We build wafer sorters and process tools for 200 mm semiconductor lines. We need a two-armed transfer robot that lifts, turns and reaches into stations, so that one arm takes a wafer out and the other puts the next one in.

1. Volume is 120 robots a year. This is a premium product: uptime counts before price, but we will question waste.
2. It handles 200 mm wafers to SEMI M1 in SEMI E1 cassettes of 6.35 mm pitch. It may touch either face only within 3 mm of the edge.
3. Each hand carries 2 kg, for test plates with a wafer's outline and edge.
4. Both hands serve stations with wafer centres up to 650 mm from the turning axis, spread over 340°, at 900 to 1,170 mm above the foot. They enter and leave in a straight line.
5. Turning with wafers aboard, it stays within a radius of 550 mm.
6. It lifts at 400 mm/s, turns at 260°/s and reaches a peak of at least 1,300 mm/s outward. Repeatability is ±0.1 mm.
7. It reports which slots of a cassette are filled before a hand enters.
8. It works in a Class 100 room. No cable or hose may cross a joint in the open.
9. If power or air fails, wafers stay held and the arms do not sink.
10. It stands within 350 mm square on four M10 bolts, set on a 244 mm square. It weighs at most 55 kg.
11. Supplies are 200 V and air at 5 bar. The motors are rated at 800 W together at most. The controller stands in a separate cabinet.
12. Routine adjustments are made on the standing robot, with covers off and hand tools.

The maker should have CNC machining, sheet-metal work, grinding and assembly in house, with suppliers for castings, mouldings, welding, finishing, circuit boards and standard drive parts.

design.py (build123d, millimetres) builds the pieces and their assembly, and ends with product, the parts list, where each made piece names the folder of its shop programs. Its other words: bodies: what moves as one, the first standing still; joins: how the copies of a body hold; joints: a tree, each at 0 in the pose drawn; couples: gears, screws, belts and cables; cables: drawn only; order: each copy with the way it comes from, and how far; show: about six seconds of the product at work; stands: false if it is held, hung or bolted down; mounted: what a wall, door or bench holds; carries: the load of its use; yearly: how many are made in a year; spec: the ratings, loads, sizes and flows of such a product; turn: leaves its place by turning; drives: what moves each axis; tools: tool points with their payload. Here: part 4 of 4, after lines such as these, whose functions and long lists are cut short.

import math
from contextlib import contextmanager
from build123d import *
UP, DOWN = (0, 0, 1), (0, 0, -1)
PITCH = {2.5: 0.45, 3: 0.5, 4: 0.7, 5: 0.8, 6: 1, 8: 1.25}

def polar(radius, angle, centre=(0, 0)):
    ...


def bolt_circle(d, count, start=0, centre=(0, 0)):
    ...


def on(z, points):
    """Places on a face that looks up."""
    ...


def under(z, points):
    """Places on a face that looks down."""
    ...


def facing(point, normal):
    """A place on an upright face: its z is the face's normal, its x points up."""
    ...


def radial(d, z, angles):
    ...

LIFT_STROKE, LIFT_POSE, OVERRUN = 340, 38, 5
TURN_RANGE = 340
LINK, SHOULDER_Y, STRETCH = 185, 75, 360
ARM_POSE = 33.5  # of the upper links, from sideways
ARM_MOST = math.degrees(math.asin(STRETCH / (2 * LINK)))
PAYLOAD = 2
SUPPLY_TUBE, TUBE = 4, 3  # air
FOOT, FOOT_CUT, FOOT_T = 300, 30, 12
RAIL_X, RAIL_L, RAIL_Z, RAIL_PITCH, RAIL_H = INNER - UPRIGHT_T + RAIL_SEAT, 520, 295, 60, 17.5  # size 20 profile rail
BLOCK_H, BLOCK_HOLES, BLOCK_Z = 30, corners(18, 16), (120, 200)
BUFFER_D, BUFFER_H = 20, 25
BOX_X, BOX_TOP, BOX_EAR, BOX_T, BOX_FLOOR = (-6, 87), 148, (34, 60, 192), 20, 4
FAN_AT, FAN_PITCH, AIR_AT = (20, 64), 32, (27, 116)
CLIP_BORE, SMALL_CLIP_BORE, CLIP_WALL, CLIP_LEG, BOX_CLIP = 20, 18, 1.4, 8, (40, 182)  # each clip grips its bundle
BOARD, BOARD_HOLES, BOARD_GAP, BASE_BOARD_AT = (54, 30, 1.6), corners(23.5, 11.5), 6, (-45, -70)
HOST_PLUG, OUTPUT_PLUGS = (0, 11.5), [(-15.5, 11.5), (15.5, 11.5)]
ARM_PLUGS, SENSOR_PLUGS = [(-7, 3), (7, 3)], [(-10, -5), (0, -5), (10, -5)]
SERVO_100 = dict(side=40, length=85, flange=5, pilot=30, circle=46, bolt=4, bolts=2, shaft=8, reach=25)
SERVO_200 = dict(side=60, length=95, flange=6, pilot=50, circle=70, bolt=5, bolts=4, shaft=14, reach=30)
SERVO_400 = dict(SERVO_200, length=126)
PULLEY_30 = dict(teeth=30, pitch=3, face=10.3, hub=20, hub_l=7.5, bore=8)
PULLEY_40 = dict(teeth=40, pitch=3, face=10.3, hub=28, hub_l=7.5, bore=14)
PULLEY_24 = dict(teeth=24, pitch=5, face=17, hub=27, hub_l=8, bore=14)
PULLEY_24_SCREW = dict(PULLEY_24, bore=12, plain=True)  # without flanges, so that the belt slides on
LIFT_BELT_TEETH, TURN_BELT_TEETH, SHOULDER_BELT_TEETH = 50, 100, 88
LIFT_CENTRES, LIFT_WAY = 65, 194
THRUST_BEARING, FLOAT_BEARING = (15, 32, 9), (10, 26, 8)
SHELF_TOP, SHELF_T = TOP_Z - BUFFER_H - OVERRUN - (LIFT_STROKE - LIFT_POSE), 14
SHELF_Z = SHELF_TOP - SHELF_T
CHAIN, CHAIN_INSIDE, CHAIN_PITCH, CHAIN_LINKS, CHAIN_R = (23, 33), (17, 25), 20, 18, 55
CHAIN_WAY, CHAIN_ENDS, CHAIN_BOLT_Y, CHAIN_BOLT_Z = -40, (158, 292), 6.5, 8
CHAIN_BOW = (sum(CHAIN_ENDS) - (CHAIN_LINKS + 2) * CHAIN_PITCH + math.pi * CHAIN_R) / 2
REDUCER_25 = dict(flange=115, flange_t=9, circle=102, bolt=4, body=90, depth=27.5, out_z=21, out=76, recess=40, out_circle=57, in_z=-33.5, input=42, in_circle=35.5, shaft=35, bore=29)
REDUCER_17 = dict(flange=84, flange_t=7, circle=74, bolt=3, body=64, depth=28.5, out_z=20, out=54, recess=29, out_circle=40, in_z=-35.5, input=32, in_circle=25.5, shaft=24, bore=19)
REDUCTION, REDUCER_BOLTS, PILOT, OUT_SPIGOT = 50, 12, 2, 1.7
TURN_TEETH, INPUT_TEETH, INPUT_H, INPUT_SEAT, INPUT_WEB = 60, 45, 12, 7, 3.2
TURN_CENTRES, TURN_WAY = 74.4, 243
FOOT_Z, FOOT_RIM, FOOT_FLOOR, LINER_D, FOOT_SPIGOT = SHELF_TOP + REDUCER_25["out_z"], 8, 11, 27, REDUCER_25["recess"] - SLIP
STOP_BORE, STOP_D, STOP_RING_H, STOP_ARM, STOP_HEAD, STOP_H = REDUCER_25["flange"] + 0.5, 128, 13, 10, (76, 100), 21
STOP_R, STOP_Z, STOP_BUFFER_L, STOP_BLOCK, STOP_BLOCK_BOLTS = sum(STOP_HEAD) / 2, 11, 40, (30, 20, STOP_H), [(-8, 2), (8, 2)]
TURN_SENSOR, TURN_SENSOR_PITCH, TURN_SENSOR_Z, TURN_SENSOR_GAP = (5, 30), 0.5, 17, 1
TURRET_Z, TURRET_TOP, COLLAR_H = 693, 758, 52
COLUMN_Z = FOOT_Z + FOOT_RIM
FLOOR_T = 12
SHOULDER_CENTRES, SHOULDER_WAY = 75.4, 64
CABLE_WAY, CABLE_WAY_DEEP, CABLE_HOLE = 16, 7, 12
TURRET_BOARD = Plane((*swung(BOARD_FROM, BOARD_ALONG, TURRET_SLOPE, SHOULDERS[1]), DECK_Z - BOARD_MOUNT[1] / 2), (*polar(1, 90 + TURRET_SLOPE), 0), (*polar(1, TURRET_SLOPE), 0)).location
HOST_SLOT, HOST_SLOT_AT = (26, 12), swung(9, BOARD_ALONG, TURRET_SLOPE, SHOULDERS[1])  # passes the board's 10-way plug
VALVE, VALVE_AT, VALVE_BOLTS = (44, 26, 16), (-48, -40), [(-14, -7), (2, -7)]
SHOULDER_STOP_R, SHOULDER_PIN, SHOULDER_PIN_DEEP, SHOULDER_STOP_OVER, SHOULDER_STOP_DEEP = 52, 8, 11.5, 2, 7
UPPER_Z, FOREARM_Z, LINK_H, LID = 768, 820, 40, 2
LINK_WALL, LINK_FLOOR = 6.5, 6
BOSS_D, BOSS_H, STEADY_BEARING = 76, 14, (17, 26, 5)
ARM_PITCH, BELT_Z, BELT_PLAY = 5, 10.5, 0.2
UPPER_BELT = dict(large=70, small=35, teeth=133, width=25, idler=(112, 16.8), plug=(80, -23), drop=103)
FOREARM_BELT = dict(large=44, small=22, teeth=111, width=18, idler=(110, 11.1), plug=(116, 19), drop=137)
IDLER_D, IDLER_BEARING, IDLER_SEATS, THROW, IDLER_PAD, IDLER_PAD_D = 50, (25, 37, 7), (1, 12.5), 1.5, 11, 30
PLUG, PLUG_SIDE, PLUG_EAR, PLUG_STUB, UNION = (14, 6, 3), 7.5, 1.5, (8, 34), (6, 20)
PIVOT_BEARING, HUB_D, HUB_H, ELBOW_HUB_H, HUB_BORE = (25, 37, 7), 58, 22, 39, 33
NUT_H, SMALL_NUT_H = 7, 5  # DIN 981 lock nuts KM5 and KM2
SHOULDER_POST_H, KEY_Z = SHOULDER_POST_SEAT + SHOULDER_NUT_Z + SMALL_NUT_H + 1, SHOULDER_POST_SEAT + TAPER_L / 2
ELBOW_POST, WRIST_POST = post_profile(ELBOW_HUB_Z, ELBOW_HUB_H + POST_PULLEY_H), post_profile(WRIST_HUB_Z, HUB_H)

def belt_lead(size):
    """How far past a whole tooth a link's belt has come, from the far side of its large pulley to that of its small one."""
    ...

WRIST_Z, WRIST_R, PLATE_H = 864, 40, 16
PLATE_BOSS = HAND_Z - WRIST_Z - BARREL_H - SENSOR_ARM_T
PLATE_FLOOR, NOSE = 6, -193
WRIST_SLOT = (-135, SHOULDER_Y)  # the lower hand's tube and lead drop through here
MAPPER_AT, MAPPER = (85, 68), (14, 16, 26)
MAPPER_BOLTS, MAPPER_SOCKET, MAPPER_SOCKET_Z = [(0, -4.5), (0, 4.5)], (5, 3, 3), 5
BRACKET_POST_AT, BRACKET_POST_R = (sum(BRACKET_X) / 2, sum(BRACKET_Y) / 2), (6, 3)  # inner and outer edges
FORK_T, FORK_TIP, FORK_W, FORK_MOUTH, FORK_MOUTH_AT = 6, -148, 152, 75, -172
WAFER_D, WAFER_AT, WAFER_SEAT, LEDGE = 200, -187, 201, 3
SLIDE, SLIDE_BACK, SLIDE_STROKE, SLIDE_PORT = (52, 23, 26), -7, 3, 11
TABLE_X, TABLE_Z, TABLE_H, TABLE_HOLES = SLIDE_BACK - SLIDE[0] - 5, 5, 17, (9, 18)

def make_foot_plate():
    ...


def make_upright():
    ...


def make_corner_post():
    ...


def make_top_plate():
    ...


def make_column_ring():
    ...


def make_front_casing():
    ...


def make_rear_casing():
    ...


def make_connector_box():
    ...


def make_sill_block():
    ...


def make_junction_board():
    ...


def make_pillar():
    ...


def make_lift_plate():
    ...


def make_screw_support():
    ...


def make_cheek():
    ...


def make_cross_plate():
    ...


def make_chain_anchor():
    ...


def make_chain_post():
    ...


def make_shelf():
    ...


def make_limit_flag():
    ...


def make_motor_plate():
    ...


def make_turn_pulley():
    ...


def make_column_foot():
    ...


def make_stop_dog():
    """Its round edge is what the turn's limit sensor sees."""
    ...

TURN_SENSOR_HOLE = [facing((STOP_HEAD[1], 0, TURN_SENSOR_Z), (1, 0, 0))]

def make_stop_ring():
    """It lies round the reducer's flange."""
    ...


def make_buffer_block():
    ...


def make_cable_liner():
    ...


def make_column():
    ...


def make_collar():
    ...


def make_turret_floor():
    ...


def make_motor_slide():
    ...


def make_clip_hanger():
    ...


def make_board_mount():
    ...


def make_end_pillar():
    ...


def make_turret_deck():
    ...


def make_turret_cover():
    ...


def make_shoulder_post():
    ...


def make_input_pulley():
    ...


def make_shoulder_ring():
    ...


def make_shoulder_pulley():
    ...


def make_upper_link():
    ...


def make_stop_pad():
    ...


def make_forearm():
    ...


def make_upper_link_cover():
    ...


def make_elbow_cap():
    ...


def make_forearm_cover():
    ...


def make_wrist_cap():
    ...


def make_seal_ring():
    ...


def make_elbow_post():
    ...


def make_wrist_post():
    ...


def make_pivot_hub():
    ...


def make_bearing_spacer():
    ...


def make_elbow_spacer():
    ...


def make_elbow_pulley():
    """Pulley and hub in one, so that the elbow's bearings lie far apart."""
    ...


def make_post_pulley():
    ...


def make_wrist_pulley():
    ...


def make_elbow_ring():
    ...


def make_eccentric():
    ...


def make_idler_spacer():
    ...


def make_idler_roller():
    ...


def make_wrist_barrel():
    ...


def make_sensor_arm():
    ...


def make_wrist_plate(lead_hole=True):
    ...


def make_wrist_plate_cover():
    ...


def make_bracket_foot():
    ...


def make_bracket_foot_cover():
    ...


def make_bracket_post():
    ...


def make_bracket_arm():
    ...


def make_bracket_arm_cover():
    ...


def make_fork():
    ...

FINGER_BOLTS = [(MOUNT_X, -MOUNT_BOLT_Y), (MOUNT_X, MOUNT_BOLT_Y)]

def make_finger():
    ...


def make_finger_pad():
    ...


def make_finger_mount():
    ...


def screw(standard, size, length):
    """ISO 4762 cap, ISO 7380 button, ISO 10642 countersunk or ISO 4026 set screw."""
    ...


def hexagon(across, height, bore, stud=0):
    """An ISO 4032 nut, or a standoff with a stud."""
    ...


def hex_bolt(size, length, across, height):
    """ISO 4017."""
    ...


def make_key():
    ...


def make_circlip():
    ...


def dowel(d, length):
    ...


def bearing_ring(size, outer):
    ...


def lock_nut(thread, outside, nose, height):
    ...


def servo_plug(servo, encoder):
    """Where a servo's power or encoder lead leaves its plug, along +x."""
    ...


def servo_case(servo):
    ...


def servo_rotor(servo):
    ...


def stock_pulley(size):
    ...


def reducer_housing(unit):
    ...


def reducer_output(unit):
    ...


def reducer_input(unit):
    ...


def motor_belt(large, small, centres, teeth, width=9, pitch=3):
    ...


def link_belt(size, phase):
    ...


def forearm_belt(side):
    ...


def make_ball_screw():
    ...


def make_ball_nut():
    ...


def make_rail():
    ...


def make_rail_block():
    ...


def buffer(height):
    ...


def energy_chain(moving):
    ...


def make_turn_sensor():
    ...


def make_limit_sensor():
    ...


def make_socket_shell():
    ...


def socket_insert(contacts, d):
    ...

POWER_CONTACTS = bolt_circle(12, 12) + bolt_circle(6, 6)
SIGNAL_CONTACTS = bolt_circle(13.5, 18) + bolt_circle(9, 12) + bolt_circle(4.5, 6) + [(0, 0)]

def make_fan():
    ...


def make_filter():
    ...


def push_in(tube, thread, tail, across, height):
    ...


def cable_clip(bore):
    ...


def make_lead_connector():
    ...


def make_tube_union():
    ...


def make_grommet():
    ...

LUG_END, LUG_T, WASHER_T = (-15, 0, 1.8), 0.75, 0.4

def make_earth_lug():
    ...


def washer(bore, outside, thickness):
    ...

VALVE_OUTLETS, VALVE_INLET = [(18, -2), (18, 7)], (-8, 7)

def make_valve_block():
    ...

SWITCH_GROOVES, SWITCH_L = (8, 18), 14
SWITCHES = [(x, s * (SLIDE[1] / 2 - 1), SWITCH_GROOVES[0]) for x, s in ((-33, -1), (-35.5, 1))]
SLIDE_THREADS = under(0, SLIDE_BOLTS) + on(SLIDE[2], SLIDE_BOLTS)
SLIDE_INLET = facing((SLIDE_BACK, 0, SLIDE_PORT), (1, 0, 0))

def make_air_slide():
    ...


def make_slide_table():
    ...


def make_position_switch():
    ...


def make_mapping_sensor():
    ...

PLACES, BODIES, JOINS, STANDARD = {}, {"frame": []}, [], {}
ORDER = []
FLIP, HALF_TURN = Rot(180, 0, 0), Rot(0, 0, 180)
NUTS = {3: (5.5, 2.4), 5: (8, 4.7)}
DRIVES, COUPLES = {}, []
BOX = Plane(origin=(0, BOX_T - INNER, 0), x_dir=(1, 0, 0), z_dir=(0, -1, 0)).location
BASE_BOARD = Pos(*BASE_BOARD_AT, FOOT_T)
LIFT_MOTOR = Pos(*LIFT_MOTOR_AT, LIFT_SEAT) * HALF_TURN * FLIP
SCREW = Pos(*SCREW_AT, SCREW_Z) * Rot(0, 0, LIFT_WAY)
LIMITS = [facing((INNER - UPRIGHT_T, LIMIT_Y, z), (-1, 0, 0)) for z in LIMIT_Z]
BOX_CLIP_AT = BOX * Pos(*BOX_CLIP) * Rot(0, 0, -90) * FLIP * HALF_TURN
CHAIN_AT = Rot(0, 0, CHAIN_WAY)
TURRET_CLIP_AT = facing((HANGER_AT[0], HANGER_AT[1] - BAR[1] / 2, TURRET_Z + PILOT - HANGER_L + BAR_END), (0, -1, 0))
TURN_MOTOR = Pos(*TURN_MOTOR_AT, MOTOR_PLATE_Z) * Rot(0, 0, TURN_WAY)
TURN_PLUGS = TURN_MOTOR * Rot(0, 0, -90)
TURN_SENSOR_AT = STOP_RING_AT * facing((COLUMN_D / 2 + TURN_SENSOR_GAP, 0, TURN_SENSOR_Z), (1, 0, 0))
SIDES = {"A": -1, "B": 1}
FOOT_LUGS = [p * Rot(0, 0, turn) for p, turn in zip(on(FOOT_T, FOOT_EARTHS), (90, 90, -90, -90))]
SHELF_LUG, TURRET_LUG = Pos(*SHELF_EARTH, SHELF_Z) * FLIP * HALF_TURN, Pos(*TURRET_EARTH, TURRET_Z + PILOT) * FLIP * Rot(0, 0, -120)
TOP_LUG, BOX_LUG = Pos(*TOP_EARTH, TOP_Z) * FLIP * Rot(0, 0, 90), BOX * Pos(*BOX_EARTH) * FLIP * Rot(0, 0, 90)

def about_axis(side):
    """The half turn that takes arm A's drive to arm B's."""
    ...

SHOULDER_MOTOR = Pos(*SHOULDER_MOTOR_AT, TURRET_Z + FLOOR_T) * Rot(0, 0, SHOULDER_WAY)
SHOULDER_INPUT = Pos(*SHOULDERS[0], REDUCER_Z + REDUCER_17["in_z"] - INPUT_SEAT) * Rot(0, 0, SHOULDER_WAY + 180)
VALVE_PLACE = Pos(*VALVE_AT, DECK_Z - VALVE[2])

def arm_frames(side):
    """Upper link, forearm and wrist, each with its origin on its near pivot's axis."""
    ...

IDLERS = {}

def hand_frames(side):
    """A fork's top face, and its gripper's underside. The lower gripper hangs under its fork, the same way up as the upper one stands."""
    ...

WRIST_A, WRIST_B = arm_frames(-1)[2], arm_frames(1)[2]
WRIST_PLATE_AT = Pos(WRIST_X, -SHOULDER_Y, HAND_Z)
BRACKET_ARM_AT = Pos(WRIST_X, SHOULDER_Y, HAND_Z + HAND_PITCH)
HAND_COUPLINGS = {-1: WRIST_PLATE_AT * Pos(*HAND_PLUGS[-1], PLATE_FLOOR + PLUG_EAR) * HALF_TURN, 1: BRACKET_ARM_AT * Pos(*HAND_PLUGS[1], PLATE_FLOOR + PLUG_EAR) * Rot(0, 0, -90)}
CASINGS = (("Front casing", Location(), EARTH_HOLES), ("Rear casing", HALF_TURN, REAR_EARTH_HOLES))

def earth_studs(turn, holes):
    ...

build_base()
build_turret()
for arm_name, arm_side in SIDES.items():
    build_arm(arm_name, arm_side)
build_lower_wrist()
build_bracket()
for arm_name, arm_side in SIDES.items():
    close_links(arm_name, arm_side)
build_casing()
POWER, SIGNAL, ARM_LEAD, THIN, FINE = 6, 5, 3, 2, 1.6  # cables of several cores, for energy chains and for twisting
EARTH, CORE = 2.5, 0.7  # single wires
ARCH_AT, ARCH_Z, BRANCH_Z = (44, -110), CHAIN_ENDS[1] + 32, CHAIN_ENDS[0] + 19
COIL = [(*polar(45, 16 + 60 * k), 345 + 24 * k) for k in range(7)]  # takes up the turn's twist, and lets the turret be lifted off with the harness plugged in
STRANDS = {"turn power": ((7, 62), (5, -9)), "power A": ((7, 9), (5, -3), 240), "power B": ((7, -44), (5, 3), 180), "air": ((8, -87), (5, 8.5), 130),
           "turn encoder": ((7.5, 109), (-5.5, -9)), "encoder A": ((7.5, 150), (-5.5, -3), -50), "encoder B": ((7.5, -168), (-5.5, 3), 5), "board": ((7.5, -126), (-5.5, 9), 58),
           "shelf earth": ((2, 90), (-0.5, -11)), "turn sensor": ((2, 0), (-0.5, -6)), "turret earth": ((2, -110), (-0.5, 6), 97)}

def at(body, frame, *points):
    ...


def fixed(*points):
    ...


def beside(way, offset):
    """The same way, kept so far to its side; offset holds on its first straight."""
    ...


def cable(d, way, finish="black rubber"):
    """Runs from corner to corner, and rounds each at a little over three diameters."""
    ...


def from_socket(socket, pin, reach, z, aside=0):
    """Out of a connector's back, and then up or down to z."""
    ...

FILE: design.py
def to_plug(body, frame, size, encoder, reach, drop):
    x, _, z = servo_plug(size, encoder)
    return at(body, frame, (x + reach, 0, z + drop), (x + reach, 0, z), (x, 0, z))


def to_board(body, frame, plug, rise):
    top = BOARD_GAP + BOARD[2]
    return at(body, frame, (*plug, top + rise), (*plug, top))


def clip_centre(place, bore=CLIP_BORE):
    return (place * Pos(0, bore / 2 + CLIP_LEG, bore / 2 + CLIP_WALL)).position


def harness(strand):
    """Up through the box's clip, over into the energy chain, and out of its moving end. Both ends' combs hold it."""
    (radius, angle), (out, across), *_ = STRANDS[strand]
    centre, bow = clip_centre(BOX_CLIP_AT), CHAIN_BOW - CHAIN_R - out
    in_clip, corner = (polar(radius, angle + CHAIN_WAY, point) for point in (tuple(centre)[:2], ARCH_AT))
    way = fixed((*in_clip, centre.Z - 14), (*in_clip, centre.Z + 20), (*corner, ARCH_Z - 50), (*corner, ARCH_Z + across))
    way += at("frame", CHAIN_AT, (2 * CHAIN_R + out, across, ARCH_Z + across), (2 * CHAIN_R + out, across, CHAIN_ENDS[1] - CHAIN_PITCH))
    return way + [(*corner, CHAIN_R + out - 0.2) for corner in at("carriage", CHAIN_AT, (2 * CHAIN_R + out, across, bow), (-out, across, bow))] + at("carriage", CHAIN_AT, (-out, across, BRANCH_Z))


def to_turret(strand):
    """On up the turn axis, round one slack coil, and through the turret's clip."""
    x, y, z = clip_centre(TURRET_CLIP_AT, SMALL_CLIP_BORE)
    way = at("carriage", Location(), (0, 0, BRANCH_Z + 24), (0, 0, COLUMN_Z + 22)) + at("turret", Location(), *COIL, (x, y, z - 30), (x, y, z + 20))
    return harness(strand) + beside(way, (*polar((SMALL_CLIP_BORE - POWER) / 2, STRANDS[strand][2] + CHAIN_WAY), 0))


def into_link(body, frame, size, v, lead_side):
    """Out of the near post, v off its axis, and over the pulley to the connector or union."""
    (x, y), z, high = size["plug"], PLUG_STUB[1] + PLUG_EAR, LINK_H - 1.6
    return at(body, frame, (0, v, high), (x / 2 - 8, y + 2 * lead_side, high), (x - 28, y + 5 * lead_side, high), (x - 15, y + PLUG_SIDE * lead_side, z))


def at_coupling(body, frame, size, lead_side, x):
    return at(body, frame * Pos(*size["plug"], PLUG_STUB[1] + PLUG_EAR), (x, PLUG_SIDE * lead_side, 0))


def out_of_link(body, frame, size, v, lead_side, spread=0):
    """On from there, down to the floor, and under the far pulley into its post."""
    y, low = size["plug"][1] + PLUG_SIDE * lead_side + spread, LINK_FLOOR + 1.6
    return at(body, frame, (size["drop"], y, PLUG_STUB[1] + PLUG_EAR), (size["drop"], y, low), (LINK - 27, v, low), (LINK, v, low))


GROOVE_Z, RUN_Z, LEAD_OFF = TURRET_Z + FLOOR_T - CABLE_WAY_DEEP + 3.6, FOOT_T + 4, 1.6
SIGNAL_SOCKET, POWER_SOCKET, AIR = 0, 1, "light grey plastic"


def under_board(plug, d, back):
    """Out of a plug on the turret's board, down, and in under its mount."""
    top, low = BOARD_GAP + BOARD[2], TURRET_Z + FLOOR_T + 0.5 + d / 2 - TURRET_BOARD.position.Z
    out = top + max(3.2 * d, 12)
    return at("turret", TURRET_BOARD, (*plug, top), (*plug, out), (plug[0], low, out), (plug[0], low, -back))


def base_cables():
    cables, floor = [], [(15, -36, RUN_Z), (-70, -32, RUN_Z), (-101, -12, RUN_Z), (-101, 48, RUN_Z)]
    power = to_plug("frame", LIFT_MOTOR, SERVO_400, False, 20, 0)[1:]
    cables.append(cable(POWER, from_socket(POWER_SOCKET, 270, 20, RUN_Z) + fixed(*floor, (*tuple(power[0][1])[:2], RUN_Z)) + power))
    encoder = to_plug("frame", LIFT_MOTOR, SERVO_400, True, 17, 0)[1:]
    x, y, z = encoder[0][1]
    cables.append(cable(SIGNAL, from_socket(SIGNAL_SOCKET, 210, 27, RUN_Z, -16) + beside(fixed(*floor), (0, -6, 0)) + fixed((x, y - 11, RUN_Z), (x, y - 11, z - 27)) + encoder))
    cables.append(cable(SIGNAL, from_socket(SIGNAL_SOCKET, 270, 20, 38, -10) + to_board("frame", BASE_BOARD, HOST_PLUG, 18.4)))
    for k, sensor in enumerate(LIMITS):
        x, y, z = (sensor * Pos(0, 7, 3 + 2.5 * k)).position
        way = fixed((x, y, z), (x, y + 10, z), (x, y + 10, RUN_Z), (50, 25 + 3 * k, RUN_Z))
        cables.append(cable(THIN, way + to_board("frame", BASE_BOARD, SENSOR_PLUGS[k], 16)))
    for side, finish in ((-1, "red plastic"), (1, "black plastic")):
        x, y, z = (BOX * Pos(FAN_AT[0] - 20, FAN_AT[1] - 12, side - 5)).position
        pin = (OUTPUT_PLUGS[1][0] + side, OUTPUT_PLUGS[1][1])
        cables.append(cable(1.2, fixed((x, y, z), (x - 12, y, z), (x - 24, y, 36)) + to_board("frame", BASE_BOARD, pin, 13), finish))
    return cables


def to_lug(body, place, straight=10):
    end = place * Pos(0, 0, WASHER_T) * Pos(*LUG_END)
    return at(body, end, (-straight, 0, 0), (0, 0, 0))


def down_casing(stud):
    """From a casing's stud to the floor."""
    x, y, z = to_lug("frame", stud)[0][1]
    inward = y - math.copysign(9, y)
    return to_lug("frame", stud)[::-1] + fixed((x, inward, z - 25), (x, inward, RUN_Z))


def earth_leads():
    first, second, rear = [stud for _, turn, holes in CASINGS for stud in earth_studs(turn, holes)]
    ways = [from_socket(POWER_SOCKET, 190, 12, RUN_Z) + to_lug("frame", FOOT_LUGS[0]),
            from_socket(POWER_SOCKET, 235, 9, RUN_Z) + fixed((-12, -101, RUN_Z)) + down_casing(first)[::-1],
            down_casing(second) + to_lug("frame", FOOT_LUGS[1]), down_casing(rear) + to_lug("frame", FOOT_LUGS[2])]
    ways += [from_socket(POWER_SOCKET, 90, 12, 57) + to_lug("frame", BOX_LUG), to_lug("frame", TOP_LUG)[::-1] + to_lug("frame", FOOT_LUGS[3])]
    x, y, z = to_lug("carriage", SHELF_LUG, 14)[0][1]
    ways.append(from_socket(POWER_SOCKET, 215, 27, 140) + harness("shelf earth") + at("carriage", Location(), (x, y, BRANCH_Z)) + to_lug("carriage", SHELF_LUG, 14))
    x, y, z = to_lug("turret", TURRET_LUG)[0][1]
    ways.append(from_socket(POWER_SOCKET, 135, 28, 140, -8) + to_turret("turret earth") + at("turret", Location(), (x, y, z - 100)) + to_lug("turret", TURRET_LUG))
    return [cable(EARTH, way, "green plastic") for way in ways]


def turn_cables():
    wheel = Rot(0, 0, TURN_WAY)
    power, encoder = (to_plug("carriage", TURN_PLUGS, SERVO_200, kind, reach, 0)[1:] for kind, reach in ((False, 20), (True, 17)))
    x, y, _ = power[0][1]
    ways = [(POWER, from_socket(POWER_SOCKET, 0, 20, 138, -12) + harness("turn power") + at("carriage", Location(), (x, y, BRANCH_Z)) + power),
            (SIGNAL, from_socket(SIGNAL_SOCKET, 330, 17, 145) + harness("turn encoder") + at("carriage", wheel, (90, -58, BRANCH_Z)) + encoder)]
    beyond = STOP_HEAD[1] + 13
    to_sensor = at("carriage", wheel, (60, -44, BRANCH_Z - 6), (100, -48, BRANCH_Z - 6), (beyond, 0, BRANCH_Z - 6), (beyond, 0, SHELF_TOP + TURN_SENSOR_Z)) + at("carriage", TURN_SENSOR_AT, (0, 0, TURN_SENSOR[1]))
    ways.append((THIN, to_board("frame", BASE_BOARD, SENSOR_PLUGS[2], 11)[::-1] + fixed((44, -90, 30), (44, -90, 140)) + harness("turn sensor") + to_sensor))
    return [cable(d, way) for d, way in ways]


def turret_cables():
    cables = []
    for k, (arm, side) in enumerate(SIDES.items()):
        motor_at = about_axis(side) * SHOULDER_MOTOR * HALF_TURN
        cables.append(cable(POWER, from_socket(POWER_SOCKET, 90 + 90 * k, 20, 138, -12) + to_turret(f"power {arm}") + to_plug("turret", motor_at, SERVO_100, False, 25, -62)))
        cables.append(cable(SIGNAL, from_socket(SIGNAL_SOCKET, 30 + 60 * k, 17, 145) + to_turret(f"encoder {arm}") + to_plug("turret", motor_at, SERVO_100, True, 17, -36)))
    to_host = under_board(HOST_PLUG, SIGNAL, math.dist(HOST_SLOT_AT, tuple(TURRET_BOARD.position)[:2]))[::-1]
    cables.append(cable(SIGNAL, from_socket(SIGNAL_SOCKET, 150, 17, 145) + to_turret("board") + at("turret", Location(), (*HOST_SLOT_AT, TURRET_Z - 60)) + to_host))
    x, y, z = (BOX * Pos(*AIR_AT, BOX_FLOOR - 12)).position
    inlet = at("turret", VALVE_PLACE, (*VALVE_INLET, -15.4), (*VALVE_INLET, 7))
    way = fixed((x, y, z), (x, y + 16, z), (x + 15, y + 12, z + 28)) + to_turret("air") + at("turret", Location(), (0, 0, TURRET_Z - 60), (0, 0, inlet[0][1].Z))
    cables.append(cable(SUPPLY_TUBE, way + inlet, AIR))
    for k, plug in enumerate(OUTPUT_PLUGS):
        way, (x, y, z) = under_board(plug, THIN, 16), (VALVE_PLACE * Pos(6 - 12 * k, VALVE[1] / 2, 10)).position
        cables.append(cable(THIN, way + at("turret", Location(), (way[-1][1].X, way[-1][1].Y, z), (x, y + 10, z), (x, y, z))))
    return cables

def through_wrist(side, v):
    """Out of the wrist's post to the hand's connectors, and from there to the back of the gripper."""
    if side < 0:
        z = SLIDE_PORT - SLIDE[2] - FORK_T
        way = at("hand A", WRIST_PLATE_AT, (0, 0, 12), (-66, SHOULDER_Y, 12), (*WRIST_SLOT, 12), (*WRIST_SLOT, z), (NOSE + 36, SHOULDER_Y, z))
    else:
        (x, y), z = BRACKET_POST_AT, BRACKET_ARM_AT.position.Z - WRIST_Z + SLIDE_PORT
        way = at("hand B", WRIST_B, (0, 0, 15.5), (x, y - 20, 13), (x, y, 13), (x, y, z), (x, -SHOULDER_Y, z), (NOSE + 36, -SHOULDER_Y, z))
    way, part = beside(way, (way[1][1] - way[0][1]).cross(Vector(UP)).normalized() * v), 2 if side < 0 else 4
    return way[:part], way[part:]


def along_arm(side, lead, start, length):
    """A lead or a tube: from the turret to its coupling in the upper link, and from there to that in the forearm."""
    arm, (upper, fore, _) = "A" if side < 0 else "B", arm_frames(side)
    link, forearm = (f"upper link {arm}", upper, UPPER_BELT), (f"forearm {arm}", fore, FOREARM_BELT)
    q = -side * lead
    return [start + at("turret", Location(), (lead * LEAD_OFF, side * SHOULDER_Y, GROOVE_Z)) + into_link(*link, q * LEAD_OFF, q) + at_coupling(*link, q, -length / 2),
            at_coupling(*link, q, length / 2) + out_of_link(*link, q * LEAD_OFF, q) + into_link(*forearm, -q * LEAD_OFF, -q) + at_coupling(*forearm, -q, -length / 2)]


def air_tubes(k, arm, side):
    forearm, (x, y, z) = (f"forearm {arm}", arm_frames(side)[1], FOREARM_BELT), (VALVE_PLACE * Pos(*VALVE_OUTLETS[k], 7)).position
    groove = [(-3.8, y), (-3.8, 12), (-LEAD_OFF, 30)] if side > 0 else [(-LEAD_OFF, y)]
    start = at("turret", Location(), (x, y, z), *[(*point, GROOVE_Z) for point in [(x, y), *groove]])
    last = at_coupling(*forearm, -side, 2) + out_of_link(*forearm, -side * LEAD_OFF, -side) + through_wrist(side, side * LEAD_OFF)[0] + through_wrist(side, 0)[1]
    last += at(f"hand {arm}", hand_frames(side)[1], (SLIDE_BACK + 4, 0, SLIDE_PORT))
    return [cable(TUBE, way, AIR) for way in along_arm(side, -1, start, 4) + [last]]


def tail(arm, side, place):
    """The forearm's plug has a tail for each switch, and one for the mapping sensor."""
    frame, v, spread = arm_frames(side)[1], side * (1 + 1.7 * place), side * 1.7 * (place - 1)
    forearm = f"forearm {arm}"
    return at_coupling(forearm, frame * Pos(0, spread), FOREARM_BELT, side, PLUG[0] / 2) + out_of_link(forearm, frame, FOREARM_BELT, v, side, spread) + through_wrist(side, -v)[0]


def arm_leads(k, arm, side):
    hand, above = f"hand {arm}", GROOVE_Z + 5.4
    groove = [(17, 37.7, above), (LEAD_OFF, 31.5, GROOVE_Z)] if side > 0 else [(4.6, 17.7, above), (3.8, -4, GROOVE_Z), (LEAD_OFF, -30, GROOVE_Z)]
    cables = [cable(ARM_LEAD, way) for way in along_arm(side, 1, under_board(ARM_PLUGS[k], ARM_LEAD, 10) + at("turret", Location(), *groove), PLUG[0])]
    for place, (x, y, z) in enumerate(SWITCHES):
        sign = 2 * place - 1
        plug = HAND_COUPLINGS[side] * Pos(0, side * sign * PLUG_SIDE)
        cables.append(cable(FINE, tail(arm, side, place) + at(hand, plug, (-PLUG[0], 0, 0), (-PLUG[0] / 2, 0, 0))))
        way = at(hand, plug, (PLUG[0] / 2, 0, 0), (PLUG[0], 0, 0)) + through_wrist(side, 2.4 * sign)[1]
        cables.append(cable(FINE, way + at(hand, hand_frames(side)[1], (14, y, z), (x + SWITCH_L / 2, y, z))))
    return cables


def mapper_lead():
    """Three cores lie together: 24 V, signal and 0 V."""
    *way, (_, post), _ = tail("A", -1, 2)
    (x, y, _), z = post - WRIST_PLATE_AT.position, MAPPER_SOCKET_Z - PLATE_BOSS
    socket = MAPPER_AT[1] - MAPPER[0] / 2 - MAPPER_SOCKET[1]
    way += at("hand A", WRIST_PLATE_AT, (x, y, z), (*polar(16, 60), z), (*polar(54, 60), z), (MAPPER_AT[0], 48, z), (MAPPER_AT[0], socket, z))
    across, corners_round = arm_frames(-1)[1].y_axis.direction, [(*corner, 3.1 * FINE) for corner in way]
    return [cable(CORE, beside(corners_round, across * u + Vector(0, 0, w)), finish) for (u, w), finish in zip(bolt_circle(FINE - CORE + 0.1, 3, 90), ("brown plastic", "black plastic", "blue plastic"))]


def arm_cables():
    return [line for k, arm in enumerate(SIDES.items()) for line in air_tubes(k, *arm) + arm_leads(k, *arm)] + mapper_lead()


def copies(name, piece):
    return [place * piece for place in PLACES[name]]


if __name__ == "__main__":
    assembly = Compound(children=[
        *copies("Foot plate", make_foot_plate()),  # Foot plate
        *copies("Buffer", buffer(BUFFER_H)),  # Buffer
        *copies("Standoff", hexagon(5.5, BOARD_GAP, 3, 6)),  # Standoff
        *copies("Junction board", make_junction_board()),  # Junction board
        *copies("Sill block", make_sill_block()),  # Sill block
        *copies("Lift plate", make_lift_plate()),  # Lift plate
        *copies("Ball screw", make_ball_screw()),  # Ball screw
        *copies("Ball nut", make_ball_nut()),  # Ball nut
        *copies("Screw support", make_screw_support()),  # Screw support
        *copies("Thrust bearing inner ring", bearing_ring(THRUST_BEARING, False)),  # Thrust bearing inner ring
        *copies("Thrust bearing outer ring", bearing_ring(THRUST_BEARING, True)),  # Thrust bearing outer ring
        *copies("Lock nut M15", lock_nut(15, 25, 21, SMALL_NUT_H)),  # Lock nut M15
        *copies("Float bearing inner ring", bearing_ring(FLOAT_BEARING, False)),  # Float bearing inner ring
        *copies("Float bearing outer ring", bearing_ring(FLOAT_BEARING, True)),  # Float bearing outer ring
        *copies("Servo 400 W", servo_case(SERVO_400)),  # Servo 400 W
        *copies("Servo 400 W rotor", servo_rotor(SERVO_400)),  # Servo 400 W rotor
        *copies("Screw pulley", stock_pulley(PULLEY_24_SCREW)),  # Screw pulley
        *copies("Lift motor pulley", stock_pulley(PULLEY_24)),  # Lift motor pulley
        *copies("Lift belt", motor_belt(24, 24, LIFT_CENTRES, LIFT_BELT_TEETH, 15, 5)),  # Lift belt
        *copies("Pillar", make_pillar()),  # Pillar
        *copies("Connector box", make_connector_box()),  # Connector box
        *copies("Signal socket shell", make_socket_shell()),  # Signal socket shell
        *copies("Signal socket insert", socket_insert(SIGNAL_CONTACTS, 0.8)),  # Signal socket insert
        *copies("Power socket shell", make_socket_shell()),  # Power socket shell
        *copies("Power socket insert", socket_insert(POWER_CONTACTS, 1)),  # Power socket insert
        *copies("Fan", make_fan()),  # Fan
        *copies("Filter", make_filter()),  # Filter
        *copies("Air inlet", push_in(SUPPLY_TUBE, 10, 12, 12, 17)),  # Air inlet
        *copies("Cable clip", cable_clip(CLIP_BORE)),  # Cable clip
        *copies("Small cable clip", cable_clip(SMALL_CLIP_BORE)),  # Small cable clip
        *copies("Clip hanger", make_clip_hanger()),  # Clip hanger
        *copies("Upright", make_upright()),  # Upright
        *copies("Rail", make_rail()),  # Rail
        *copies("Rail block", make_rail_block()),  # Rail block
        *copies("Cheek", make_cheek()),  # Cheek
        *copies("Cross plate", make_cross_plate()),  # Cross plate
        *copies("Chain anchor", make_chain_anchor()),  # Chain anchor
        *copies("Chain post", make_chain_post()),  # Chain post
        *copies("Energy chain", energy_chain(False)),  # Energy chain
        *copies("Energy chain end", energy_chain(True)),  # Energy chain end
        *copies("Limit sensor", make_limit_sensor()),  # Limit sensor
        *copies("Shelf", make_shelf()),  # Shelf
        *copies("Stop ring", make_stop_ring()),  # Stop ring
        *copies("Turn sensor", make_turn_sensor()),  # Turn sensor
        *copies("Sensor nut", hexagon(8, 2.5, 5)),  # Sensor nut
        *copies("Buffer block", make_buffer_block()),  # Buffer block
        *copies("Stop buffer", buffer(STOP_BUFFER_L)),  # Stop buffer
        *copies("Turn reducer", reducer_housing(REDUCER_25)),  # Turn reducer
        *copies("Turn reducer output", reducer_output(REDUCER_25)),  # Turn reducer output
        *copies("Turn reducer input", reducer_input(REDUCER_25)),  # Turn reducer input
        *copies("Turn pulley", make_turn_pulley()),  # Turn pulley
        *copies("Limit flag", make_limit_flag()),  # Limit flag
        *copies("Motor plate", make_motor_plate()),  # Motor plate
        *copies("Servo 200 W", servo_case(SERVO_200)),  # Servo 200 W
        *copies("Servo 200 W rotor", servo_rotor(SERVO_200)),  # Servo 200 W rotor
        *copies("Turn motor pulley", stock_pulley(PULLEY_40)),  # Turn motor pulley
        *copies("Turn belt", motor_belt(TURN_TEETH, 40, TURN_CENTRES, TURN_BELT_TEETH)),  # Turn belt
        *copies("Column foot", make_column_foot()),  # Column foot
        *copies("Stop dog", make_stop_dog()),  # Stop dog
        *copies("Cable liner", make_cable_liner()),  # Cable liner
        *copies("Column", make_column()),  # Column
        *copies("Collar", make_collar()),  # Collar
        *copies("Corner post", make_corner_post()),  # Corner post
        *copies("Top plate", make_top_plate()),  # Top plate
        *copies("Column ring", make_column_ring()),  # Column ring
        *copies("Turret floor", make_turret_floor()),  # Turret floor
        *copies("Motor slide", make_motor_slide()),  # Motor slide
        *copies("Servo 100 W", servo_case(SERVO_100)),  # Servo 100 W
        *copies("Servo 100 W rotor", servo_rotor(SERVO_100)),  # Servo 100 W rotor
        *copies("Shoulder motor pulley", stock_pulley(PULLEY_30)),  # Shoulder motor pulley
        *copies("Shoulder post", make_shoulder_post()),  # Shoulder post
        *copies("End pillar", make_end_pillar()),  # End pillar
        *copies("Shoulder belt", motor_belt(INPUT_TEETH, 30, SHOULDER_CENTRES, SHOULDER_BELT_TEETH)),  # Shoulder belt
        *copies("Turret deck", make_turret_deck()),  # Turret deck
        *copies("Shoulder reducer", reducer_housing(REDUCER_17)),  # Shoulder reducer
        *copies("Shoulder reducer output", reducer_output(REDUCER_17)),  # Shoulder reducer output
        *copies("Shoulder reducer input", reducer_input(REDUCER_17)),  # Shoulder reducer input
        *copies("Input pulley", make_input_pulley()),  # Input pulley
        *copies("Valve block", make_valve_block()),  # Valve block
        *copies("Board mount", make_board_mount()),  # Board mount
        *copies("Shoulder ring", make_shoulder_ring()),  # Shoulder ring
        *copies("Turret cover", make_turret_cover()),  # Turret cover
        *copies("Upper link", make_upper_link()),  # Upper link
        *copies("Stop pad", make_stop_pad()),  # Stop pad
        *copies("Lead connector", make_lead_connector()),  # Lead connector
        *copies("Tube union", make_tube_union()),  # Tube union
        *copies("Key", make_key()),  # Key
        *copies("Elbow post", make_elbow_post()),  # Elbow post
        *copies("Steady bearing inner ring", bearing_ring(STEADY_BEARING, False)),  # Steady bearing inner ring
        *copies("Steady bearing outer ring", bearing_ring(STEADY_BEARING, True)),  # Steady bearing outer ring
        *copies("Shoulder pulley", make_shoulder_pulley()),  # Shoulder pulley
        *copies("Arm belt", link_belt(UPPER_BELT, belt_lead(UPPER_BELT))),  # Arm belt
        *copies("Eccentric", make_eccentric()),  # Eccentric
        *copies("Idler roller", make_idler_roller()),  # Idler roller
        *copies("Idler spacer", make_idler_spacer()),  # Idler spacer
        *copies("Idler bearing inner ring", bearing_ring(IDLER_BEARING, False)),  # Idler bearing inner ring
        *copies("Idler bearing outer ring", bearing_ring(IDLER_BEARING, True)),  # Idler bearing outer ring
        *copies("Circlip", make_circlip()),  # Circlip
        *copies("Pivot hub", make_pivot_hub()),  # Pivot hub
        *copies("Pivot bearing inner ring", bearing_ring(PIVOT_BEARING, False)),  # Pivot bearing inner ring
        *copies("Pivot bearing outer ring", bearing_ring(PIVOT_BEARING, True)),  # Pivot bearing outer ring
        *copies("Bearing spacer", make_bearing_spacer()),  # Bearing spacer
        *copies("Elbow spacer", make_elbow_spacer()),  # Elbow spacer
        *copies("Elbow pulley", make_elbow_pulley()),  # Elbow pulley
        *copies("Upper link cover", make_upper_link_cover()),  # Upper link cover
        *copies("Elbow cap", make_elbow_cap()),  # Elbow cap
        *copies("Seal ring", make_seal_ring()),  # Seal ring
        *copies("Elbow ring", make_elbow_ring()),  # Elbow ring
        *copies("Forearm", make_forearm()),  # Forearm
        *copies("Wrist post", make_wrist_post()),  # Wrist post
        *copies("Post pulley", make_post_pulley()),  # Post pulley
        *copies("Lock nut M25", lock_nut(25, 38, 32, NUT_H)),  # Lock nut M25
        *copies("Wrist pulley", make_wrist_pulley()),  # Wrist pulley
        *copies("Forearm belt", forearm_belt(1)),  # Forearm belt
        *copies("Other forearm belt", forearm_belt(-1)),  # Other forearm belt
        *copies("Forearm cover", make_forearm_cover()),  # Forearm cover
        *copies("Wrist cap", make_wrist_cap()),  # Wrist cap
        *copies("Wrist barrel", make_wrist_barrel()),  # Wrist barrel
        *copies("Sensor arm", make_sensor_arm()),  # Sensor arm
        *copies("Mapping sensor", make_mapping_sensor()),  # Mapping sensor
        *copies("Wrist plate", make_wrist_plate()),  # Wrist plate
        *copies("Fork", make_fork()),  # Fork
        *copies("Air slide", make_air_slide()),  # Air slide
        *copies("Slide table", make_slide_table()),  # Slide table
        *copies("Position switch", make_position_switch()),  # Position switch
        *copies("Tube fitting", push_in(TUBE, 5, 4, 7, 12)),  # Tube fitting
        *copies("Finger", make_finger()),  # Finger
        *copies("Finger pad", make_finger_pad()),  # Finger pad
        *copies("Finger mount", make_finger_mount()),  # Finger mount
        *copies("Wrist plate cover", make_wrist_plate_cover()),  # Wrist plate cover
        *copies("Bracket post", make_bracket_post()),  # Bracket post
        *copies("Bracket foot", make_bracket_foot()),  # Bracket foot
        *copies("Bracket foot cover", make_bracket_foot_cover()),  # Bracket foot cover
        *copies("Bracket arm", make_bracket_arm()),  # Bracket arm
        *copies("Bracket arm cover", make_bracket_arm_cover()),  # Bracket arm cover
        *copies("Front casing", make_front_casing()),  # Front casing
        *copies("Grommet", make_grommet()),  # Grommet
        *copies("Lock washer", washer(3.2, 6, WASHER_T)),  # Lock washer
        *copies("Earth lug", make_earth_lug()),  # Earth lug
        *copies("Rear casing", make_rear_casing()),  # Rear casing
        *copies("Button screw M3x6", screw(7380, 3, 6)),  # Button screw M3x6
        *copies("Button screw M3x8", screw(7380, 3, 8)),  # Button screw M3x8
        *copies("Button screw M3x10", screw(7380, 3, 10)),  # Button screw M3x10
        *copies("Button screw M4x12", screw(7380, 4, 12)),  # Button screw M4x12
        *copies("Cap screw M3x8", screw(4762, 3, 8)),  # Cap screw M3x8
        *copies("Cap screw M3x10", screw(4762, 3, 10)),  # Cap screw M3x10
        *copies("Cap screw M3x12", screw(4762, 3, 12)),  # Cap screw M3x12
        *copies("Cap screw M3x16", screw(4762, 3, 16)),  # Cap screw M3x16
        *copies("Cap screw M3x20", screw(4762, 3, 20)),  # Cap screw M3x20
        *copies("Cap screw M3x40", screw(4762, 3, 40)),  # Cap screw M3x40
        *copies("Cap screw M4x10", screw(4762, 4, 10)),  # Cap screw M4x10
        *copies("Cap screw M4x12", screw(4762, 4, 12)),  # Cap screw M4x12
        *copies("Cap screw M4x16", screw(4762, 4, 16)),  # Cap screw M4x16
        *copies("Cap screw M4x20", screw(4762, 4, 20)),  # Cap screw M4x20
        *copies("Cap screw M4x25", screw(4762, 4, 25)),  # Cap screw M4x25
        *copies("Cap screw M4x30", screw(4762, 4, 30)),  # Cap screw M4x30
        *copies("Cap screw M4x45", screw(4762, 4, 45)),  # Cap screw M4x45
        *copies("Cap screw M5x12", screw(4762, 5, 12)),  # Cap screw M5x12
        *copies("Cap screw M5x14", screw(4762, 5, 14)),  # Cap screw M5x14
        *copies("Cap screw M5x16", screw(4762, 5, 16)),  # Cap screw M5x16
        *copies("Cap screw M5x20", screw(4762, 5, 20)),  # Cap screw M5x20
        *copies("Cap screw M5x25", screw(4762, 5, 25)),  # Cap screw M5x25
        *copies("Cap screw M6x16", screw(4762, 6, 16)),  # Cap screw M6x16
        *copies("Cap screw M6x20", screw(4762, 6, 20)),  # Cap screw M6x20
        *copies("Cap screw M6x25", screw(4762, 6, 25)),  # Cap screw M6x25
        *copies("Cap screw M8x25", screw(4762, 8, 25)),  # Cap screw M8x25
        *copies("Cap screw M8x30", screw(4762, 8, 30)),  # Cap screw M8x30
        *copies("Hex bolt M5x12", hex_bolt(5, 12, 8, 3.5)),  # Hex bolt M5x12
        *copies("Countersunk screw M2.5x6", screw(10642, 2.5, 6)),  # Countersunk screw M2.5x6
        *copies("Countersunk screw M2.5x8", screw(10642, 2.5, 8)),  # Countersunk screw M2.5x8
        *copies("Countersunk screw M2.5x16", screw(10642, 2.5, 16)),  # Countersunk screw M2.5x16
        *copies("Countersunk screw M4x10", screw(10642, 4, 10)),  # Countersunk screw M4x10
        *copies("Countersunk screw M4x12", screw(10642, 4, 12)),  # Countersunk screw M4x12
        *copies("Countersunk screw M4x16", screw(10642, 4, 16)),  # Countersunk screw M4x16
        *copies("Countersunk screw M6x16", screw(10642, 6, 16)),  # Countersunk screw M6x16
        *copies("Countersunk screw M6x25", screw(10642, 6, 25)),  # Countersunk screw M6x25
        *copies("Countersunk screw M8x25", screw(10642, 8, 25)),  # Countersunk screw M8x25
        *copies("Dowel 3x10", dowel(3, 10)),  # Dowel 3x10
        *copies("Dowel 3x12", dowel(3, 12)),  # Dowel 3x12
        *copies("Dowel 5x12", dowel(5, 12)),  # Dowel 5x12
        *copies("Dowel 5x16", dowel(5, 16)),  # Dowel 5x16
        *copies("Shoulder stop pin", dowel(SHOULDER_PIN, 28)),  # Shoulder stop pin
        *copies("Nut M3", hexagon(*NUTS[3], 3)),  # Nut M3
        *copies("Nut M5", hexagon(*NUTS[5], 5)),  # Nut M5
        *copies("Set screw M4x6", screw(4026, 4, 6)),  # Set screw M4x6
        *copies("Set screw M4x8", screw(4026, 4, 8)),  # Set screw M4x8
    ])


def made(folder, material, finish):
    return {"folder": folder, "material": material, "finish": finish}


def bought(name, grams, finish="steel", material="steel", threads=(), **more):
    return {"bought": name, "grams": grams, "finish": finish, "material": material, **({"threads": list(threads)} if threads else {}), **more}


def threads(places, d, depth, male=False, pitch=None):
    return [{"male": male, "d": d, "pitch": pitch or PITCH[d], "from": list(p.position), "to": list((p * Pos(0, 0, -depth)).position)} for p in places]


def reducer(name, size, grams):
    title = f"hollow strain wave reducer size {size}, {REDUCTION} to 1, with crossed roller bearing"
    unit = {25: REDUCER_25, 17: REDUCER_17}[size]
    return {name: bought(title, grams[0]),
            f"{name} output": bought(title, grams[1], threads=threads(on(unit["out_z"], bolt_circle(unit["out_circle"], REDUCER_BOLTS)), unit["bolt"], 1.5 * unit["bolt"])),
            f"{name} input": bought(title, grams[2], threads=threads(under(unit["in_z"], bolt_circle(unit["in_circle"], 6)), 3, 9))}


def motor(watts, grams, extras=""):
    title = f"AC servo motor 200 V {watts} W, 3000 rpm rated and 6000 at most, with absolute encoder, PTC thermal protector{extras}"
    return {f"Servo {watts} W": bought(title, grams[0], "black paint"), f"Servo {watts} W rotor": bought(title, grams[1])}


def rings(name, title, grams=None):
    return {f"{name} {ring} ring": bought(title, grams) if grams else {"bought": title} for ring in ("inner", "outer")}


def timing_pulley(size, grams):
    title = f"timing pulley HTD {size['pitch']}M{' zero-gap' if size['pitch'] == ARM_PITCH else ''}, {size['teeth']} teeth, bore {size['bore']}, {'without flanges' if size.get('plain') else 'flanged'}"
    return bought(title, grams, "aluminium", "aluminium", threads(radial(size["hub"], size["hub_l"] / 2, (0, 90)), 4, (size["hub"] - size["bore"]) / 2))


def timing_belt(pitch, width, teeth, grams):
    return bought(f"timing belt HTD {pitch}M, {width} wide, endless, {teeth} teeth, polyurethane with high-flex steel cords", grams, "black rubber", "rubber", flexible=True)


def hinge(name, parent, child, at, axis=UP, span=None):
    return {"name": name, "type": "hinge", "on": parent, "moves": child, "at": list(at), "axis": list(axis), **({"range": sorted(span)} if span else {})}


def arm_joints(arm, side):
    upper, fore, wrist = arm_frames(side)
    axis, swing = (0, 0, side), (-ARM_POSE - (ARM_MOST if side < 0 else 0), ARM_MOST - ARM_POSE)  # arm A also draws back, to map a cassette
    link, forearm, hand = f"upper link {arm}", f"forearm {arm}", f"hand {arm}"
    return [hinge(f"shoulder {arm}", "turret", link, upper.position, axis, swing),
            hinge(f"input {arm}", "turret", f"input {arm}", (about_axis(side) * SHOULDER_INPUT).position, axis),
            hinge(f"rotor {arm}", "turret", f"rotor {arm}", (about_axis(side) * SHOULDER_MOTOR).position, axis),
            hinge(f"elbow {arm}", link, forearm, fore.position, axis, [-2 * a for a in swing]),
            hinge(f"wrist {arm}", forearm, hand, wrist.position, axis, swing),
            *[hinge(f"{body} idler", body, f"{body} idler", IDLERS[body]) for body in (link, forearm)],
            {"name": f"grip {arm}", "type": "slide", "on": hand, "moves": f"finger {arm}", "at": list((hand_frames(side)[1] * Pos(TABLE_X, 0, SLIDE[2] / 2)).position), "axis": list(UP), "range": [0, SLIDE_STROKE]}]


AL, AL_HARD, AL_SHEET = "aluminium 6061-T6", "aluminium 7075-T6", "aluminium 5052-H32"
STAINLESS, FREE_STAINLESS, HARD_STAINLESS, ACETAL = "stainless steel 304", "stainless steel 303", "stainless steel 420", "acetal (POM)"
BRIGHT, ANODISED, SATIN = "polished aluminium", "aluminium", "stainless steel"
MADE = {
    (AL, BRIGHT): ["Foot plate", "Top plate", "Connector box", "Column", "Collar", "Turret floor", "Turret deck", "Shoulder ring", "Upper link", "Elbow ring", "Forearm",
                   "Wrist barrel", "Wrist plate", "Bracket foot", "Bracket post", "Bracket arm", "Finger mount"],
    (AL, ANODISED): ["Upright", "Corner post", "Sill block", "Pillar", "End pillar", "Lift plate", "Screw support", "Cheek", "Shelf", "Motor plate", "Column foot", "Clip hanger",
                     "Cross plate", "Chain anchor", "Chain post", "Buffer block", "Board mount", "Seal ring", "Idler spacer"],
    (AL_HARD, BRIGHT): ["Fork"],
    (AL_HARD, ANODISED): ["Turn pulley", "Input pulley", "Shoulder pulley", "Elbow pulley", "Post pulley", "Wrist pulley", "Pivot hub", "Idler roller", "Stop ring"],
    (AL_SHEET, BRIGHT): ["Upper link cover", "Elbow cap", "Forearm cover", "Wrist cap", "Wrist plate cover", "Bracket foot cover", "Bracket arm cover"],
    (AL_SHEET, ANODISED): ["Front casing", "Rear casing"],
    (STAINLESS, SATIN): ["Turret cover", "Limit flag", "Sensor arm", "Finger"],
    (FREE_STAINLESS, SATIN): ["Elbow post", "Wrist post", "Eccentric", "Motor slide"],
    (HARD_STAINLESS, SATIN): ["Shoulder post", "Stop dog", "Bearing spacer", "Elbow spacer"],
    ("rubber", "black rubber"): ["Stop pad"],
    (ACETAL, "black plastic"): ["Column ring", "Cable liner", "Finger pad"],
    ("FR4", "green plastic"): ["Junction board"]}
PIECES = {name: made(name.lower().replace(" ", "_"), *kind) for kind, names in MADE.items() for name in names}
for name, d, pitch, top, length in (("Shoulder post", 15, 1, SHOULDER_POST_H, SMALL_NUT_H + 1), ("Elbow post", 25, 1.5, ELBOW_POST[-1][1], NUT_H), ("Wrist post", 25, 1.5, WRIST_POST[-1][1], NUT_H)):
    PIECES[name]["threads"] = threads(on(top, [(0, 0)]), d, length, True, pitch)
PIECES["Stop ring"]["threads"] = threads(TURN_SENSOR_HOLE, TURN_SENSOR[0], STOP_HEAD[1] - STOP_HEAD[0], pitch=TURN_SENSOR_PITCH)
CHAIN_NAME = f"energy chain {CHAIN_INSIDE[0]} x {CHAIN_INSIDE[1]} inside, radius {CHAIN_R}, {CHAIN_LINKS} links of {CHAIN_PITCH}, for clean rooms, with end brackets and strain relief combs"
SCREW_NAME, RAIL_NAME = "ball screw 20 x 10 with flanged nut, ends machined", f"profile rail size 20, {RAIL_L} long, with two blocks"
SLIDE_NAME = f"air gripper: cylinder of bore 16 with lever and one sliding jaw, stroke {SLIDE_STROKE}, spring closed with 60 N, with two piston switches 24 V"
SOCKET_NAMES = {kind: f"circular connector MIL-DTL-38999 series II, box mount, shell 14, {contacts}" for kind, contacts in (("Power", "18 pins of 7.5 A"), ("Signal", "37 pins of 3 A"))}
PIECES |= {
    **{name: {"bought": title, "finish": "stainless steel"} for name, title in STANDARD.items()},
    **motor(400, (1400, 300), " and spring brake 24 V"), **motor(200, (700, 200)), **motor(100, (370, 80)),
    **reducer("Turn reducer", 25, (1428, 420, 200)), **reducer("Shoulder reducer", 17, (680, 200, 120)),
    **rings("Thrust bearing", "angular contact ball bearing 7002, 15 x 32 x 9", 15), **rings("Float bearing", "BEARING 6000"),
    **rings("Steady bearing", "BEARING 6803"), **rings("Pivot bearing", "angular contact ball bearing 71805, 25 x 37 x 7, 25 degrees, one of a matched pair with light preload", 10),
    "Ball screw": bought(SCREW_NAME, 1250, threads=threads(on(-2 * THRUST_BEARING[2], [(0, 0)]), 15, 12, True, 1)), "Ball nut": bought(SCREW_NAME, 350),
    "Rail": bought(RAIL_NAME, 1150), "Rail block": bought(RAIL_NAME, 300, threads=threads(on(BLOCK_H, BLOCK_HOLES), 5, 6)),
    "Lock nut M15": bought("bearing lock nut DIN 981 KM2, M15x1", 10, threads=threads(on(SMALL_NUT_H, [(0, 0)]), 15, SMALL_NUT_H, pitch=1)),
    "Lock nut M25": bought("bearing lock nut DIN 981 KM5, M25x1.5", 28, threads=threads(on(NUT_H, [(0, 0)]), 25, NUT_H, pitch=1.5)),
    "Screw pulley": timing_pulley(PULLEY_24_SCREW, 57), "Lift motor pulley": timing_pulley(PULLEY_24, 57),
    "Turn motor pulley": timing_pulley(PULLEY_40, 42), "Shoulder motor pulley": timing_pulley(PULLEY_30, 25),
    "Lift belt": timing_belt(5, 15, LIFT_BELT_TEETH, 14), "Turn belt": timing_belt(3, 9, TURN_BELT_TEETH, 6), "Shoulder belt": timing_belt(3, 9, SHOULDER_BELT_TEETH, 5),
    "Arm belt": timing_belt(ARM_PITCH, UPPER_BELT["width"], UPPER_BELT["teeth"], 67),
    **{name: timing_belt(ARM_PITCH, FOREARM_BELT["width"], FOREARM_BELT["teeth"], 40) for name in ("Forearm belt", "Other forearm belt")},
    **rings("Idler bearing", "BEARING 6805"),
    "Circlip": bought("shaft circlip DIN 471 25 x 1.2, groove 23.9 x 1.3", 1.838, "blackened spring steel", "spring steel"),
    "Key": bought("parallel key DIN6885 A 4 x 4 x 10, steel C45", 1.15, "bright steel", "steel C45"),
    "Shoulder stop pin": bought("hardened dowel pin 8 m6 x 28, steel, ISO 8734", 11),
    "Energy chain": bought(CHAIN_NAME, 125, "black plastic", "PA6-GF30"), "Energy chain end": bought(CHAIN_NAME, 30, "black plastic", "PA6-GF30"),
    "Turn sensor": bought("inductive proximity sensor M5x0.5 x 30, range 1.5 mm, 24 V 10 mA", 4, "stainless steel", threads=threads(on(TURN_SENSOR[1], [(0, 0)]), *TURN_SENSOR, True, TURN_SENSOR_PITCH)),
    "Sensor nut": {"bought": "ISO4035 M5x0.5", "finish": "stainless steel"},
    "Stop buffer": bought(f"urethane buffer {BUFFER_D} x {STOP_BUFFER_L}, 95 Shore A, with M6 stud", 20, "black rubber", "rubber", threads(on(0, [(0, 0)]), 6, 10, True)),
    "Lead connector": bought("keyed wire-to-wire connector 24 V 1 A, 5 ways at 1 mm, plug and socket, with mounting ear", 0.4, "white plastic", "PA6"),
    "Tube union": bought("push-in union for 3 mm tube, with mounting ear", 1, "light grey plastic", "PBT-GF30"),
    "Filter": bought("pleated filter cartridge for a 40 mm fan, 18 deep, class F9, 350 Pa at 30 m3/h", 9, "white plastic", "PP"),
    "Buffer": bought("urethane buffer 20 x 25 with M6 stud", 14, "black rubber", "rubber", threads(on(0, [(0, 0)]), 6, 10, True)),
    "Standoff": bought("brass board spacer M3, 6 high, with stud", 1.4, "brass", "brass", threads(on(0, [(0, 0)]), 3, 6, True) + threads(on(BOARD_GAP, [(0, 0)]), 3, 5)),
    **{f"{kind} socket shell": bought(title, 16, "nickel", "aluminium") for kind, title in SOCKET_NAMES.items()},
    **{f"{kind} socket insert": bought(title, 10, "black plastic", "PA6") for kind, title in SOCKET_NAMES.items()},
    "Fan": bought("fan 40 x 40 x 28, 24 V 11 W, 54 m3/h, 800 Pa", 50, "black plastic", "PBT-GF30"),
    "Air inlet": bought("push-in bulkhead fitting M10x1 for 4 mm tube", 14, "nickel", "brass", threads(on(0, [(0, 0)]), 10, 12, True, 1)),
    "Tube fitting": bought("push-in fitting M5 for 3 mm tube", 2, "nickel", "brass", threads(on(0, [(0, 0)]), 5, 4, True)),
    "Cable clip": bought(f"nylon P-clip {CLIP_BORE} mm, 12 wide, M5", 1.92, "black plastic", "PA6"),
    "Small cable clip": bought(f"nylon P-clip {SMALL_CLIP_BORE} mm, 12 wide, M5", 1.78, "black plastic", "PA6"),
    "Grommet": bought("rubber grommet for a 12 mm hole, 12 x 8, 3 mm panel", 1, "black rubber", "rubber"),
    "Earth lug": bought("crimp ring terminal M3, 0.5-1.5 mm2, earth lug", 0.5, "tin", "copper"), "Lock washer": bought("serrated lock washer DIN 6798 M3", 0.06, "stainless steel"),
    "Limit sensor": bought("slotted photo sensor 24 V 15 mA", 4, "black plastic", "PC"),
    "Valve block": bought("manifold with two 3/2 solenoid valves 24 V 0.5 W", 45, "light grey plastic", "aluminium"),
    "Air slide": bought(SLIDE_NAME, 90, "aluminium", "aluminium", threads(SLIDE_THREADS, 3, 4.5) + threads([SLIDE_INLET], 5, 5)),
    "Slide table": bought(SLIDE_NAME, 10, threads=threads([facing((TABLE_X, y, z), (-1, 0, 0)) for _, y in FINGER_BOLTS for z in TABLE_HOLES], 3, 4.9)),
    "Position switch": bought(SLIDE_NAME, 2, "black plastic", "PBT-GF30"),
    "Mapping sensor": bought("reflective laser sensor for wafer mapping, range 40 to 150 mm, with 3-way socket, 24 V 30 mA", 14, "aluminium", "aluminium", threads(under(0, MAPPER_BOLTS), 3, 6))}

FOLDED, OUT, BACK = -ARM_POSE, math.floor(ARM_MOST - ARM_POSE), -math.floor(ARM_MOST + ARM_POSE)
product = {
    "name": "Dual-arm clean transfer robot", "yearly": 120, "pieces": PIECES, "bodies": BODIES, "joins": JOINS,
    "joints": [{"name": "lift", "type": "slide", "on": "frame", "moves": "carriage", "at": [0, 0, SHELF_TOP], "axis": list(UP), "range": [-LIFT_POSE, LIFT_STROKE - LIFT_POSE]},
               hinge("lift screw", "frame", "lift screw", SCREW.position), hinge("lift rotor", "frame", "lift rotor", LIFT_MOTOR.position),
               hinge("turn", "carriage", "turret", (0, 0, FOOT_Z), span=(-TURN_RANGE / 2, TURN_RANGE / 2)),
               hinge("turn input", "carriage", "turn input", (0, 0, SHELF_Z)), hinge("turn rotor", "carriage", "turn rotor", TURN_MOTOR.position),
               *arm_joints("A", -1), *arm_joints("B", 1)],
    "couples": COUPLES,

    "drives": [{"joint": "lift", "by": DRIVES["lift"], "rated": 700, "peak": 2100, "speed": 400, "brake": True},
               {"joint": "turn", "by": DRIVES["turn"], "rated": 33, "peak": 98, "speed": 260},
               *[{"joint": f"shoulder {arm}", "by": DRIVES[f"shoulder {arm}"], "rated": 16, "peak": 34, "speed": 232} for arm in SIDES],
               *[{"joint": f"grip {arm}", "by": DRIVES[f"grip {arm}"], "rated": 60, "peak": 66, "speed": 50} for arm in SIDES]],
    "tools": [{"on": f"Fork-{k + 1}", "at": list((hand_frames(side)[0] * Pos(WAFER_AT, 0, -LEDGE)).position), "payload_kg": PAYLOAD} for k, side in enumerate(SIDES.values())],
    "carries": [{"on": [f"Fork-{k + 1}"], "newtons": round(9.81 * PAYLOAD)} for k in range(2)],
    # The cabinet, which is left out, holds the mains breaker, the four servo drivers, the 24 V supply, and the stop button.
    # Its two channels cut the drivers and the lift's brake; the drivers' dynamic brakes stop the other axes. So does each limit sensor.
    # Rails: 200 V from the drivers, through the lower connector: lift 2.8 A (8.5 peak), turn 1.6 A (4.9), each shoulder 0.9 A (2.8), on 0.5 mm2 cores with earth.
    #        24 V 1 A for the lift's brake (0.3 A) in the lift motor's cable; 24 V 1 A through the upper connector to each board, fused there at 0.75 A.
    #        5 V 0.1 A from each driver to its absolute encoder, through the upper connector.
    # Pins: lower connector 12 phases, 2 brake, 4 earth; upper connector 4 for each encoder and 10 for each board.
    # Earth: 1.5 mm2 leads go to the foot, the connector box, the front casing, the shelf and the turret; both casings and the top plate are bonded to the foot.
    #        The sockets' seats, and the spigots and countersinks of collar, column and column foot, are masked in anodising, so that their screws bond them.
    # Base board: fan on output 2, the lift's limit sensors on inputs 1 and 2, the turn's on 3. Turret board: valves A and B on outputs 1 and 2;
    # a 5-way plug for each arm has 24 V, 0 V and its hand's two switches (inputs 1, 2 and 4, 5), arm A's also the mapping sensor (3). A board's lamp shows a sound fuse when the cover is off.
    "cables": base_cables() + earth_leads() + turn_cables() + turret_cables() + arm_cables(),
    "order": ORDER, "stands": False, "mounted": ["Foot plate-1"],
    "show": [{"move": {"turn": 120, "shoulder A": BACK, "shoulder B": FOLDED}, "seconds": 0.8}, {"move": {"lift": 160}, "seconds": 0.5}, {"move": {"shoulder A": FOLDED}, "seconds": 0.4},
             {"move": {"turn": -60, "lift": 60, "grip A": SLIDE_STROKE}, "seconds": 0.8},
             {"move": {"shoulder A": OUT}, "seconds": 0.45}, {"move": {"lift": 61.3}, "seconds": 0.1}, {"move": {"grip A": 0}, "seconds": 0.1}, {"move": {"lift": 63.3}, "seconds": 0.1},
             {"move": {"shoulder A": FOLDED}, "seconds": 0.45}, {"move": {"turn": 60, "lift": 290}, "seconds": 0.8},
             {"move": {"shoulder B": OUT}, "seconds": 0.45}, {"move": {"lift": 288}, "seconds": 0.1}, {"move": {"grip B": SLIDE_STROKE}, "seconds": 0.1}, {"move": {"lift": 286.7}, "seconds": 0.1},
             {"move": {"shoulder B": FOLDED}, "seconds": 0.45}, {"move": {"turn": 0, "lift": 0, "shoulder A": 0, "shoulder B": 0, "grip B": 0}, "seconds": 0.9}],
    "spec": {"grams": 44000, "volts": 200, "watts": 800,
             "flows": [{"of": "air", "bar": 5, "bore": 1.5, "in": list((BOX * Pos(*AIR_AT, BOX_FLOOR + 10)).position),
                        "out": list((hand_frames(side)[1] * SLIDE_INLET * Pos(0, 0, -2)).position)} for side in SIDES.values()]}}
